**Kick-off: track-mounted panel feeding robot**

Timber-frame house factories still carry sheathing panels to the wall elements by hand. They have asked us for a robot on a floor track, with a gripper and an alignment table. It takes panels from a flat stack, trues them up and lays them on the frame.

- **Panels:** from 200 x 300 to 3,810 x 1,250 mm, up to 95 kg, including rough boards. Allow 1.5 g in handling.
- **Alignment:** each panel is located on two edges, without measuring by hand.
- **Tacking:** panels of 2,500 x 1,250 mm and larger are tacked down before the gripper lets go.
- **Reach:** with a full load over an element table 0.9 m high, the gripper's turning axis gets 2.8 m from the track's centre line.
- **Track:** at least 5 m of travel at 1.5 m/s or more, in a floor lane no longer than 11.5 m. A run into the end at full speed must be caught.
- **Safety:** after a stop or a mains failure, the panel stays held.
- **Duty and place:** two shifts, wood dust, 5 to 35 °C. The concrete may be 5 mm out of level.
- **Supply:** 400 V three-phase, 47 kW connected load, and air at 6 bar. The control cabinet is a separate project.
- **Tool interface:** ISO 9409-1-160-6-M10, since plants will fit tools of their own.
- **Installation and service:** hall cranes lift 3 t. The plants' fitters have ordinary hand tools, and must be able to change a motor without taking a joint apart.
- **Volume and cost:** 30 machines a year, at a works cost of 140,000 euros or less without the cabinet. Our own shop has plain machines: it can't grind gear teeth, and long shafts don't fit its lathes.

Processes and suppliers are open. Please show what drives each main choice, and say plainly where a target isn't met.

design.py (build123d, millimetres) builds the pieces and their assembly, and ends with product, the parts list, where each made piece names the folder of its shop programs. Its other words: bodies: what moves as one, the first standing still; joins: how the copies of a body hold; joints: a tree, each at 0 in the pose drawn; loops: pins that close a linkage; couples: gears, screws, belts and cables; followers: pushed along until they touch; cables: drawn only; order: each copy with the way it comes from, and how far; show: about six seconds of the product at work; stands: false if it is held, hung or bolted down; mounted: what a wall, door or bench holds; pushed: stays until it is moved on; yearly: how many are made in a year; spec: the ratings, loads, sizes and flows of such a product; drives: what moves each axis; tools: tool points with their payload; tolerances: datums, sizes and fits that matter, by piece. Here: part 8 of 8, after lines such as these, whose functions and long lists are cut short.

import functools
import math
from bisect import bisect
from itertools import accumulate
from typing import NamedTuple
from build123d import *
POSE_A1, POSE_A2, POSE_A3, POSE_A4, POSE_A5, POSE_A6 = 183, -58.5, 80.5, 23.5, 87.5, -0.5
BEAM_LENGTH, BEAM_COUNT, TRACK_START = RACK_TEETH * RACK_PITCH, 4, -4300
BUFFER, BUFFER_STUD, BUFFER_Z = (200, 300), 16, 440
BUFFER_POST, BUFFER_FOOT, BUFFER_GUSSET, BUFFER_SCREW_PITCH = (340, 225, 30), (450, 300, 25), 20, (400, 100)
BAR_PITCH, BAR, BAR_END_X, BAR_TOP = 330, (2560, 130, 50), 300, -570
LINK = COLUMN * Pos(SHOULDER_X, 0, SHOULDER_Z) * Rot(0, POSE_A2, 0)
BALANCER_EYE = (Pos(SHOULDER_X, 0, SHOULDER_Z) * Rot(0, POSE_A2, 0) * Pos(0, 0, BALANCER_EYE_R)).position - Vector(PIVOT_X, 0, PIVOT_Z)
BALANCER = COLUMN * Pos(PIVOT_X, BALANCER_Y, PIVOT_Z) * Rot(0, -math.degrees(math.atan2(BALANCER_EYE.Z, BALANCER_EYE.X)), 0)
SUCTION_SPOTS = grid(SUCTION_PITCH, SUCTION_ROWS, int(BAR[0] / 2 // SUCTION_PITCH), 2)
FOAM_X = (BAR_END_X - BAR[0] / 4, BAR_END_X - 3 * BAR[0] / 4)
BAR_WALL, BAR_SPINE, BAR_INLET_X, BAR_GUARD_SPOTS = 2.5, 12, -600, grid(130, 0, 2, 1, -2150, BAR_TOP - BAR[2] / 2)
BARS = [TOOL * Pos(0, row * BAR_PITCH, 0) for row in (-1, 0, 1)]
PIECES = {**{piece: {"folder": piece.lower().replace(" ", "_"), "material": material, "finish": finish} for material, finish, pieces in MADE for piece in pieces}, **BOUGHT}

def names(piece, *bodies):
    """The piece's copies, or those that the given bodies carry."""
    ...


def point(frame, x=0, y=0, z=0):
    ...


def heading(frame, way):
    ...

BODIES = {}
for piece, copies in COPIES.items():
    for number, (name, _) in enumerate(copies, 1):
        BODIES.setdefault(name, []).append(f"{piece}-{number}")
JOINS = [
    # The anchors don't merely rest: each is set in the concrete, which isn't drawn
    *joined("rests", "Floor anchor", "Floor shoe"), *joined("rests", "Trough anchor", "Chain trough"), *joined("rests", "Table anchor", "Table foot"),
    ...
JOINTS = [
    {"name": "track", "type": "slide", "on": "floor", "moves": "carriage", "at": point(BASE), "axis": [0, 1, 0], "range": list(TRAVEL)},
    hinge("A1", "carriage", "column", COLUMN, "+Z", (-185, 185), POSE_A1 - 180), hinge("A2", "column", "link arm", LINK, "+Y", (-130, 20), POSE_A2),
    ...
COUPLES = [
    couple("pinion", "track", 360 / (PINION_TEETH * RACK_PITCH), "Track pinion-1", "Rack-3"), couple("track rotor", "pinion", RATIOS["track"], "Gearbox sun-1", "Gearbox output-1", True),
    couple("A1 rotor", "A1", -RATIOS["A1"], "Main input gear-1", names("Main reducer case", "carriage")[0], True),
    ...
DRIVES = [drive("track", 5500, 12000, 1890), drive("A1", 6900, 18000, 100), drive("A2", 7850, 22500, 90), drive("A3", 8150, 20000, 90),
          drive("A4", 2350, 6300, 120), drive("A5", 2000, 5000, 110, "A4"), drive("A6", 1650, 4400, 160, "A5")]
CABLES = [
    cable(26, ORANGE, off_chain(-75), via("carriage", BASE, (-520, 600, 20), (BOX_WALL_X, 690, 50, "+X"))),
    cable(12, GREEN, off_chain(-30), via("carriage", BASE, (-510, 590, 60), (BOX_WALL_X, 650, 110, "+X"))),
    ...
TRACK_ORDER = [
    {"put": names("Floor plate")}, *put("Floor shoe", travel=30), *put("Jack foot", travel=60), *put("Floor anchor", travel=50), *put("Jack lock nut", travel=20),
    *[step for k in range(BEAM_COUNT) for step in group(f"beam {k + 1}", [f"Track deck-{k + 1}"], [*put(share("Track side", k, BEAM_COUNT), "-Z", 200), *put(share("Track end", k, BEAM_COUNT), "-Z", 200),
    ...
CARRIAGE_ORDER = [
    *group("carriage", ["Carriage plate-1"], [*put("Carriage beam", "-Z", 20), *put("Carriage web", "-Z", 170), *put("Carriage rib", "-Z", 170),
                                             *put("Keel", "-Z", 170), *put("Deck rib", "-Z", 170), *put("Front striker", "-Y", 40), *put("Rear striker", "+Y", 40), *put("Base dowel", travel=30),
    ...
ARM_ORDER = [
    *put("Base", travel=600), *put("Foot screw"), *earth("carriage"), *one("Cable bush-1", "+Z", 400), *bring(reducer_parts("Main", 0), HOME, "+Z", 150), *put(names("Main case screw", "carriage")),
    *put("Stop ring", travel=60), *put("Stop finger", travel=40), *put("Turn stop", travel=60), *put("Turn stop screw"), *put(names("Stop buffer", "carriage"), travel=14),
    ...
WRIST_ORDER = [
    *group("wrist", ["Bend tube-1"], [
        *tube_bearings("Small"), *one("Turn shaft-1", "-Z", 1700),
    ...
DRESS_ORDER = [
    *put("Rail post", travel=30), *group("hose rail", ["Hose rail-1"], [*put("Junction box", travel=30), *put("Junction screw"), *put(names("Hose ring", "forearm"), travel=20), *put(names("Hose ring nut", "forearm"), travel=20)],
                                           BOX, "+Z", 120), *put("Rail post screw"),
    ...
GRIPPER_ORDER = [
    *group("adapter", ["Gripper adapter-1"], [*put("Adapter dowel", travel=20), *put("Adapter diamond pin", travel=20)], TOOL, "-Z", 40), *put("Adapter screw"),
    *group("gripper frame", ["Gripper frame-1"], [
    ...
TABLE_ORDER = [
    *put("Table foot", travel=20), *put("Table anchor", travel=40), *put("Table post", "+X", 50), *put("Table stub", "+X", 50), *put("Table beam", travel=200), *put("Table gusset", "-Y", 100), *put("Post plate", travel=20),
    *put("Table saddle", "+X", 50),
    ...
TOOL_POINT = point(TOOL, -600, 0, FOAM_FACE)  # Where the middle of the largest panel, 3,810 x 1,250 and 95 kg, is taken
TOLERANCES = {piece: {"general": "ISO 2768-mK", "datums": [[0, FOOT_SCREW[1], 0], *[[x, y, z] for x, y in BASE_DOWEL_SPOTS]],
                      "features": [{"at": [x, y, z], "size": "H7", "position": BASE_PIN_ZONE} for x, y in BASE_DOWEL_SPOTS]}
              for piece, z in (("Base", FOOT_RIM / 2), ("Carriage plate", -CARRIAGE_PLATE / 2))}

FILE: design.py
product = {
    "name": "Track-mounted panel feeding robot",
    "yearly": 30,
    "pieces": PIECES,
    "bodies": BODIES,
    "joins": JOINS,
    "joints": JOINTS,
    "loops": [{"between": ["balancer rod", "link arm"], "at": point(BALANCER, BALANCER_EYE.length), "axis": heading(LINK, "+Y")}],
    "couples": COUPLES,
    "followers": [{"joint": "stop ring", "between": ["Stop finger-1", "Column-1"], "pushed": True}],
    "drives": DRIVES,
    "tools": [{"on": "Suction bar-2", "at": TOOL_POINT, "payload_kg": 95}],
    "cables": CABLES,
    "tolerances": TOLERANCES,
    "order": TRACK_ORDER + TABLE_ORDER + CARRIAGE_ORDER + ARM_ORDER + WRIST_ORDER + DRESS_ORDER + GRIPPER_ORDER,
    "show": [{"move": {"A2": -14, "A3": 4}, "seconds": 1},
             {"move": {"track": -1200, "A1": -60, "A2": -25, "A3": 10, "A4": -POSE_A4, "A5": -4.5, "A6": 40}, "seconds": 1.5},
             {"move": {"track": -3000, "A1": -186, "A2": -20, "A3": 20, "A4": -POSE_A4, "A5": -19.5, "A6": 90}, "seconds": 2},
             {"move": {"track": -3000, "A1": -186, "A2": 8, "A3": 10, "A4": -POSE_A4, "A5": -37.5, "A6": 90}, "seconds": 1.5}],
    "stands": False,
    "mounted": [copy for piece in ("Floor plate", "Chain trough", "Table foot") for copy in names(piece)],
    "spec": {"grams": 5900000, "volts": 400, "watts": 47000, "mates": [["Tool flange-1", "PCD 160"]],
             # The largest panel at 1.5 g, the carriage run into a buffer at full speed, and the counterbalance's full pull.
             "loads": [{"on": "Suction bar-2", "newtons": 1400, "way": [0, 0, -1], "at": TOOL_POINT}, {"on": "Buffer post-1", "newtons": 120000, "way": [0, -1, 0], "at": [0, TRACK_START + BUFFER_POST[2], BUFFER_Z]},
                       {"on": "Balancer pin-2", "newtons": 64000, "way": heading(BALANCER, "-X"), "at": point(BALANCER, BALANCER_EYE.length)}],
             "flows": [{"of": "air", "bar": 0.4, "in": point(bar, FOAM_X[0] + SUCTION_SPOTS[0][0], SUCTION_SPOTS[0][1], BAR_TOP - BAR[2] + 1), "out": point(bar, BAR_INLET_X, 0, BAR_TOP + 30)} for bar in BARS]},
}
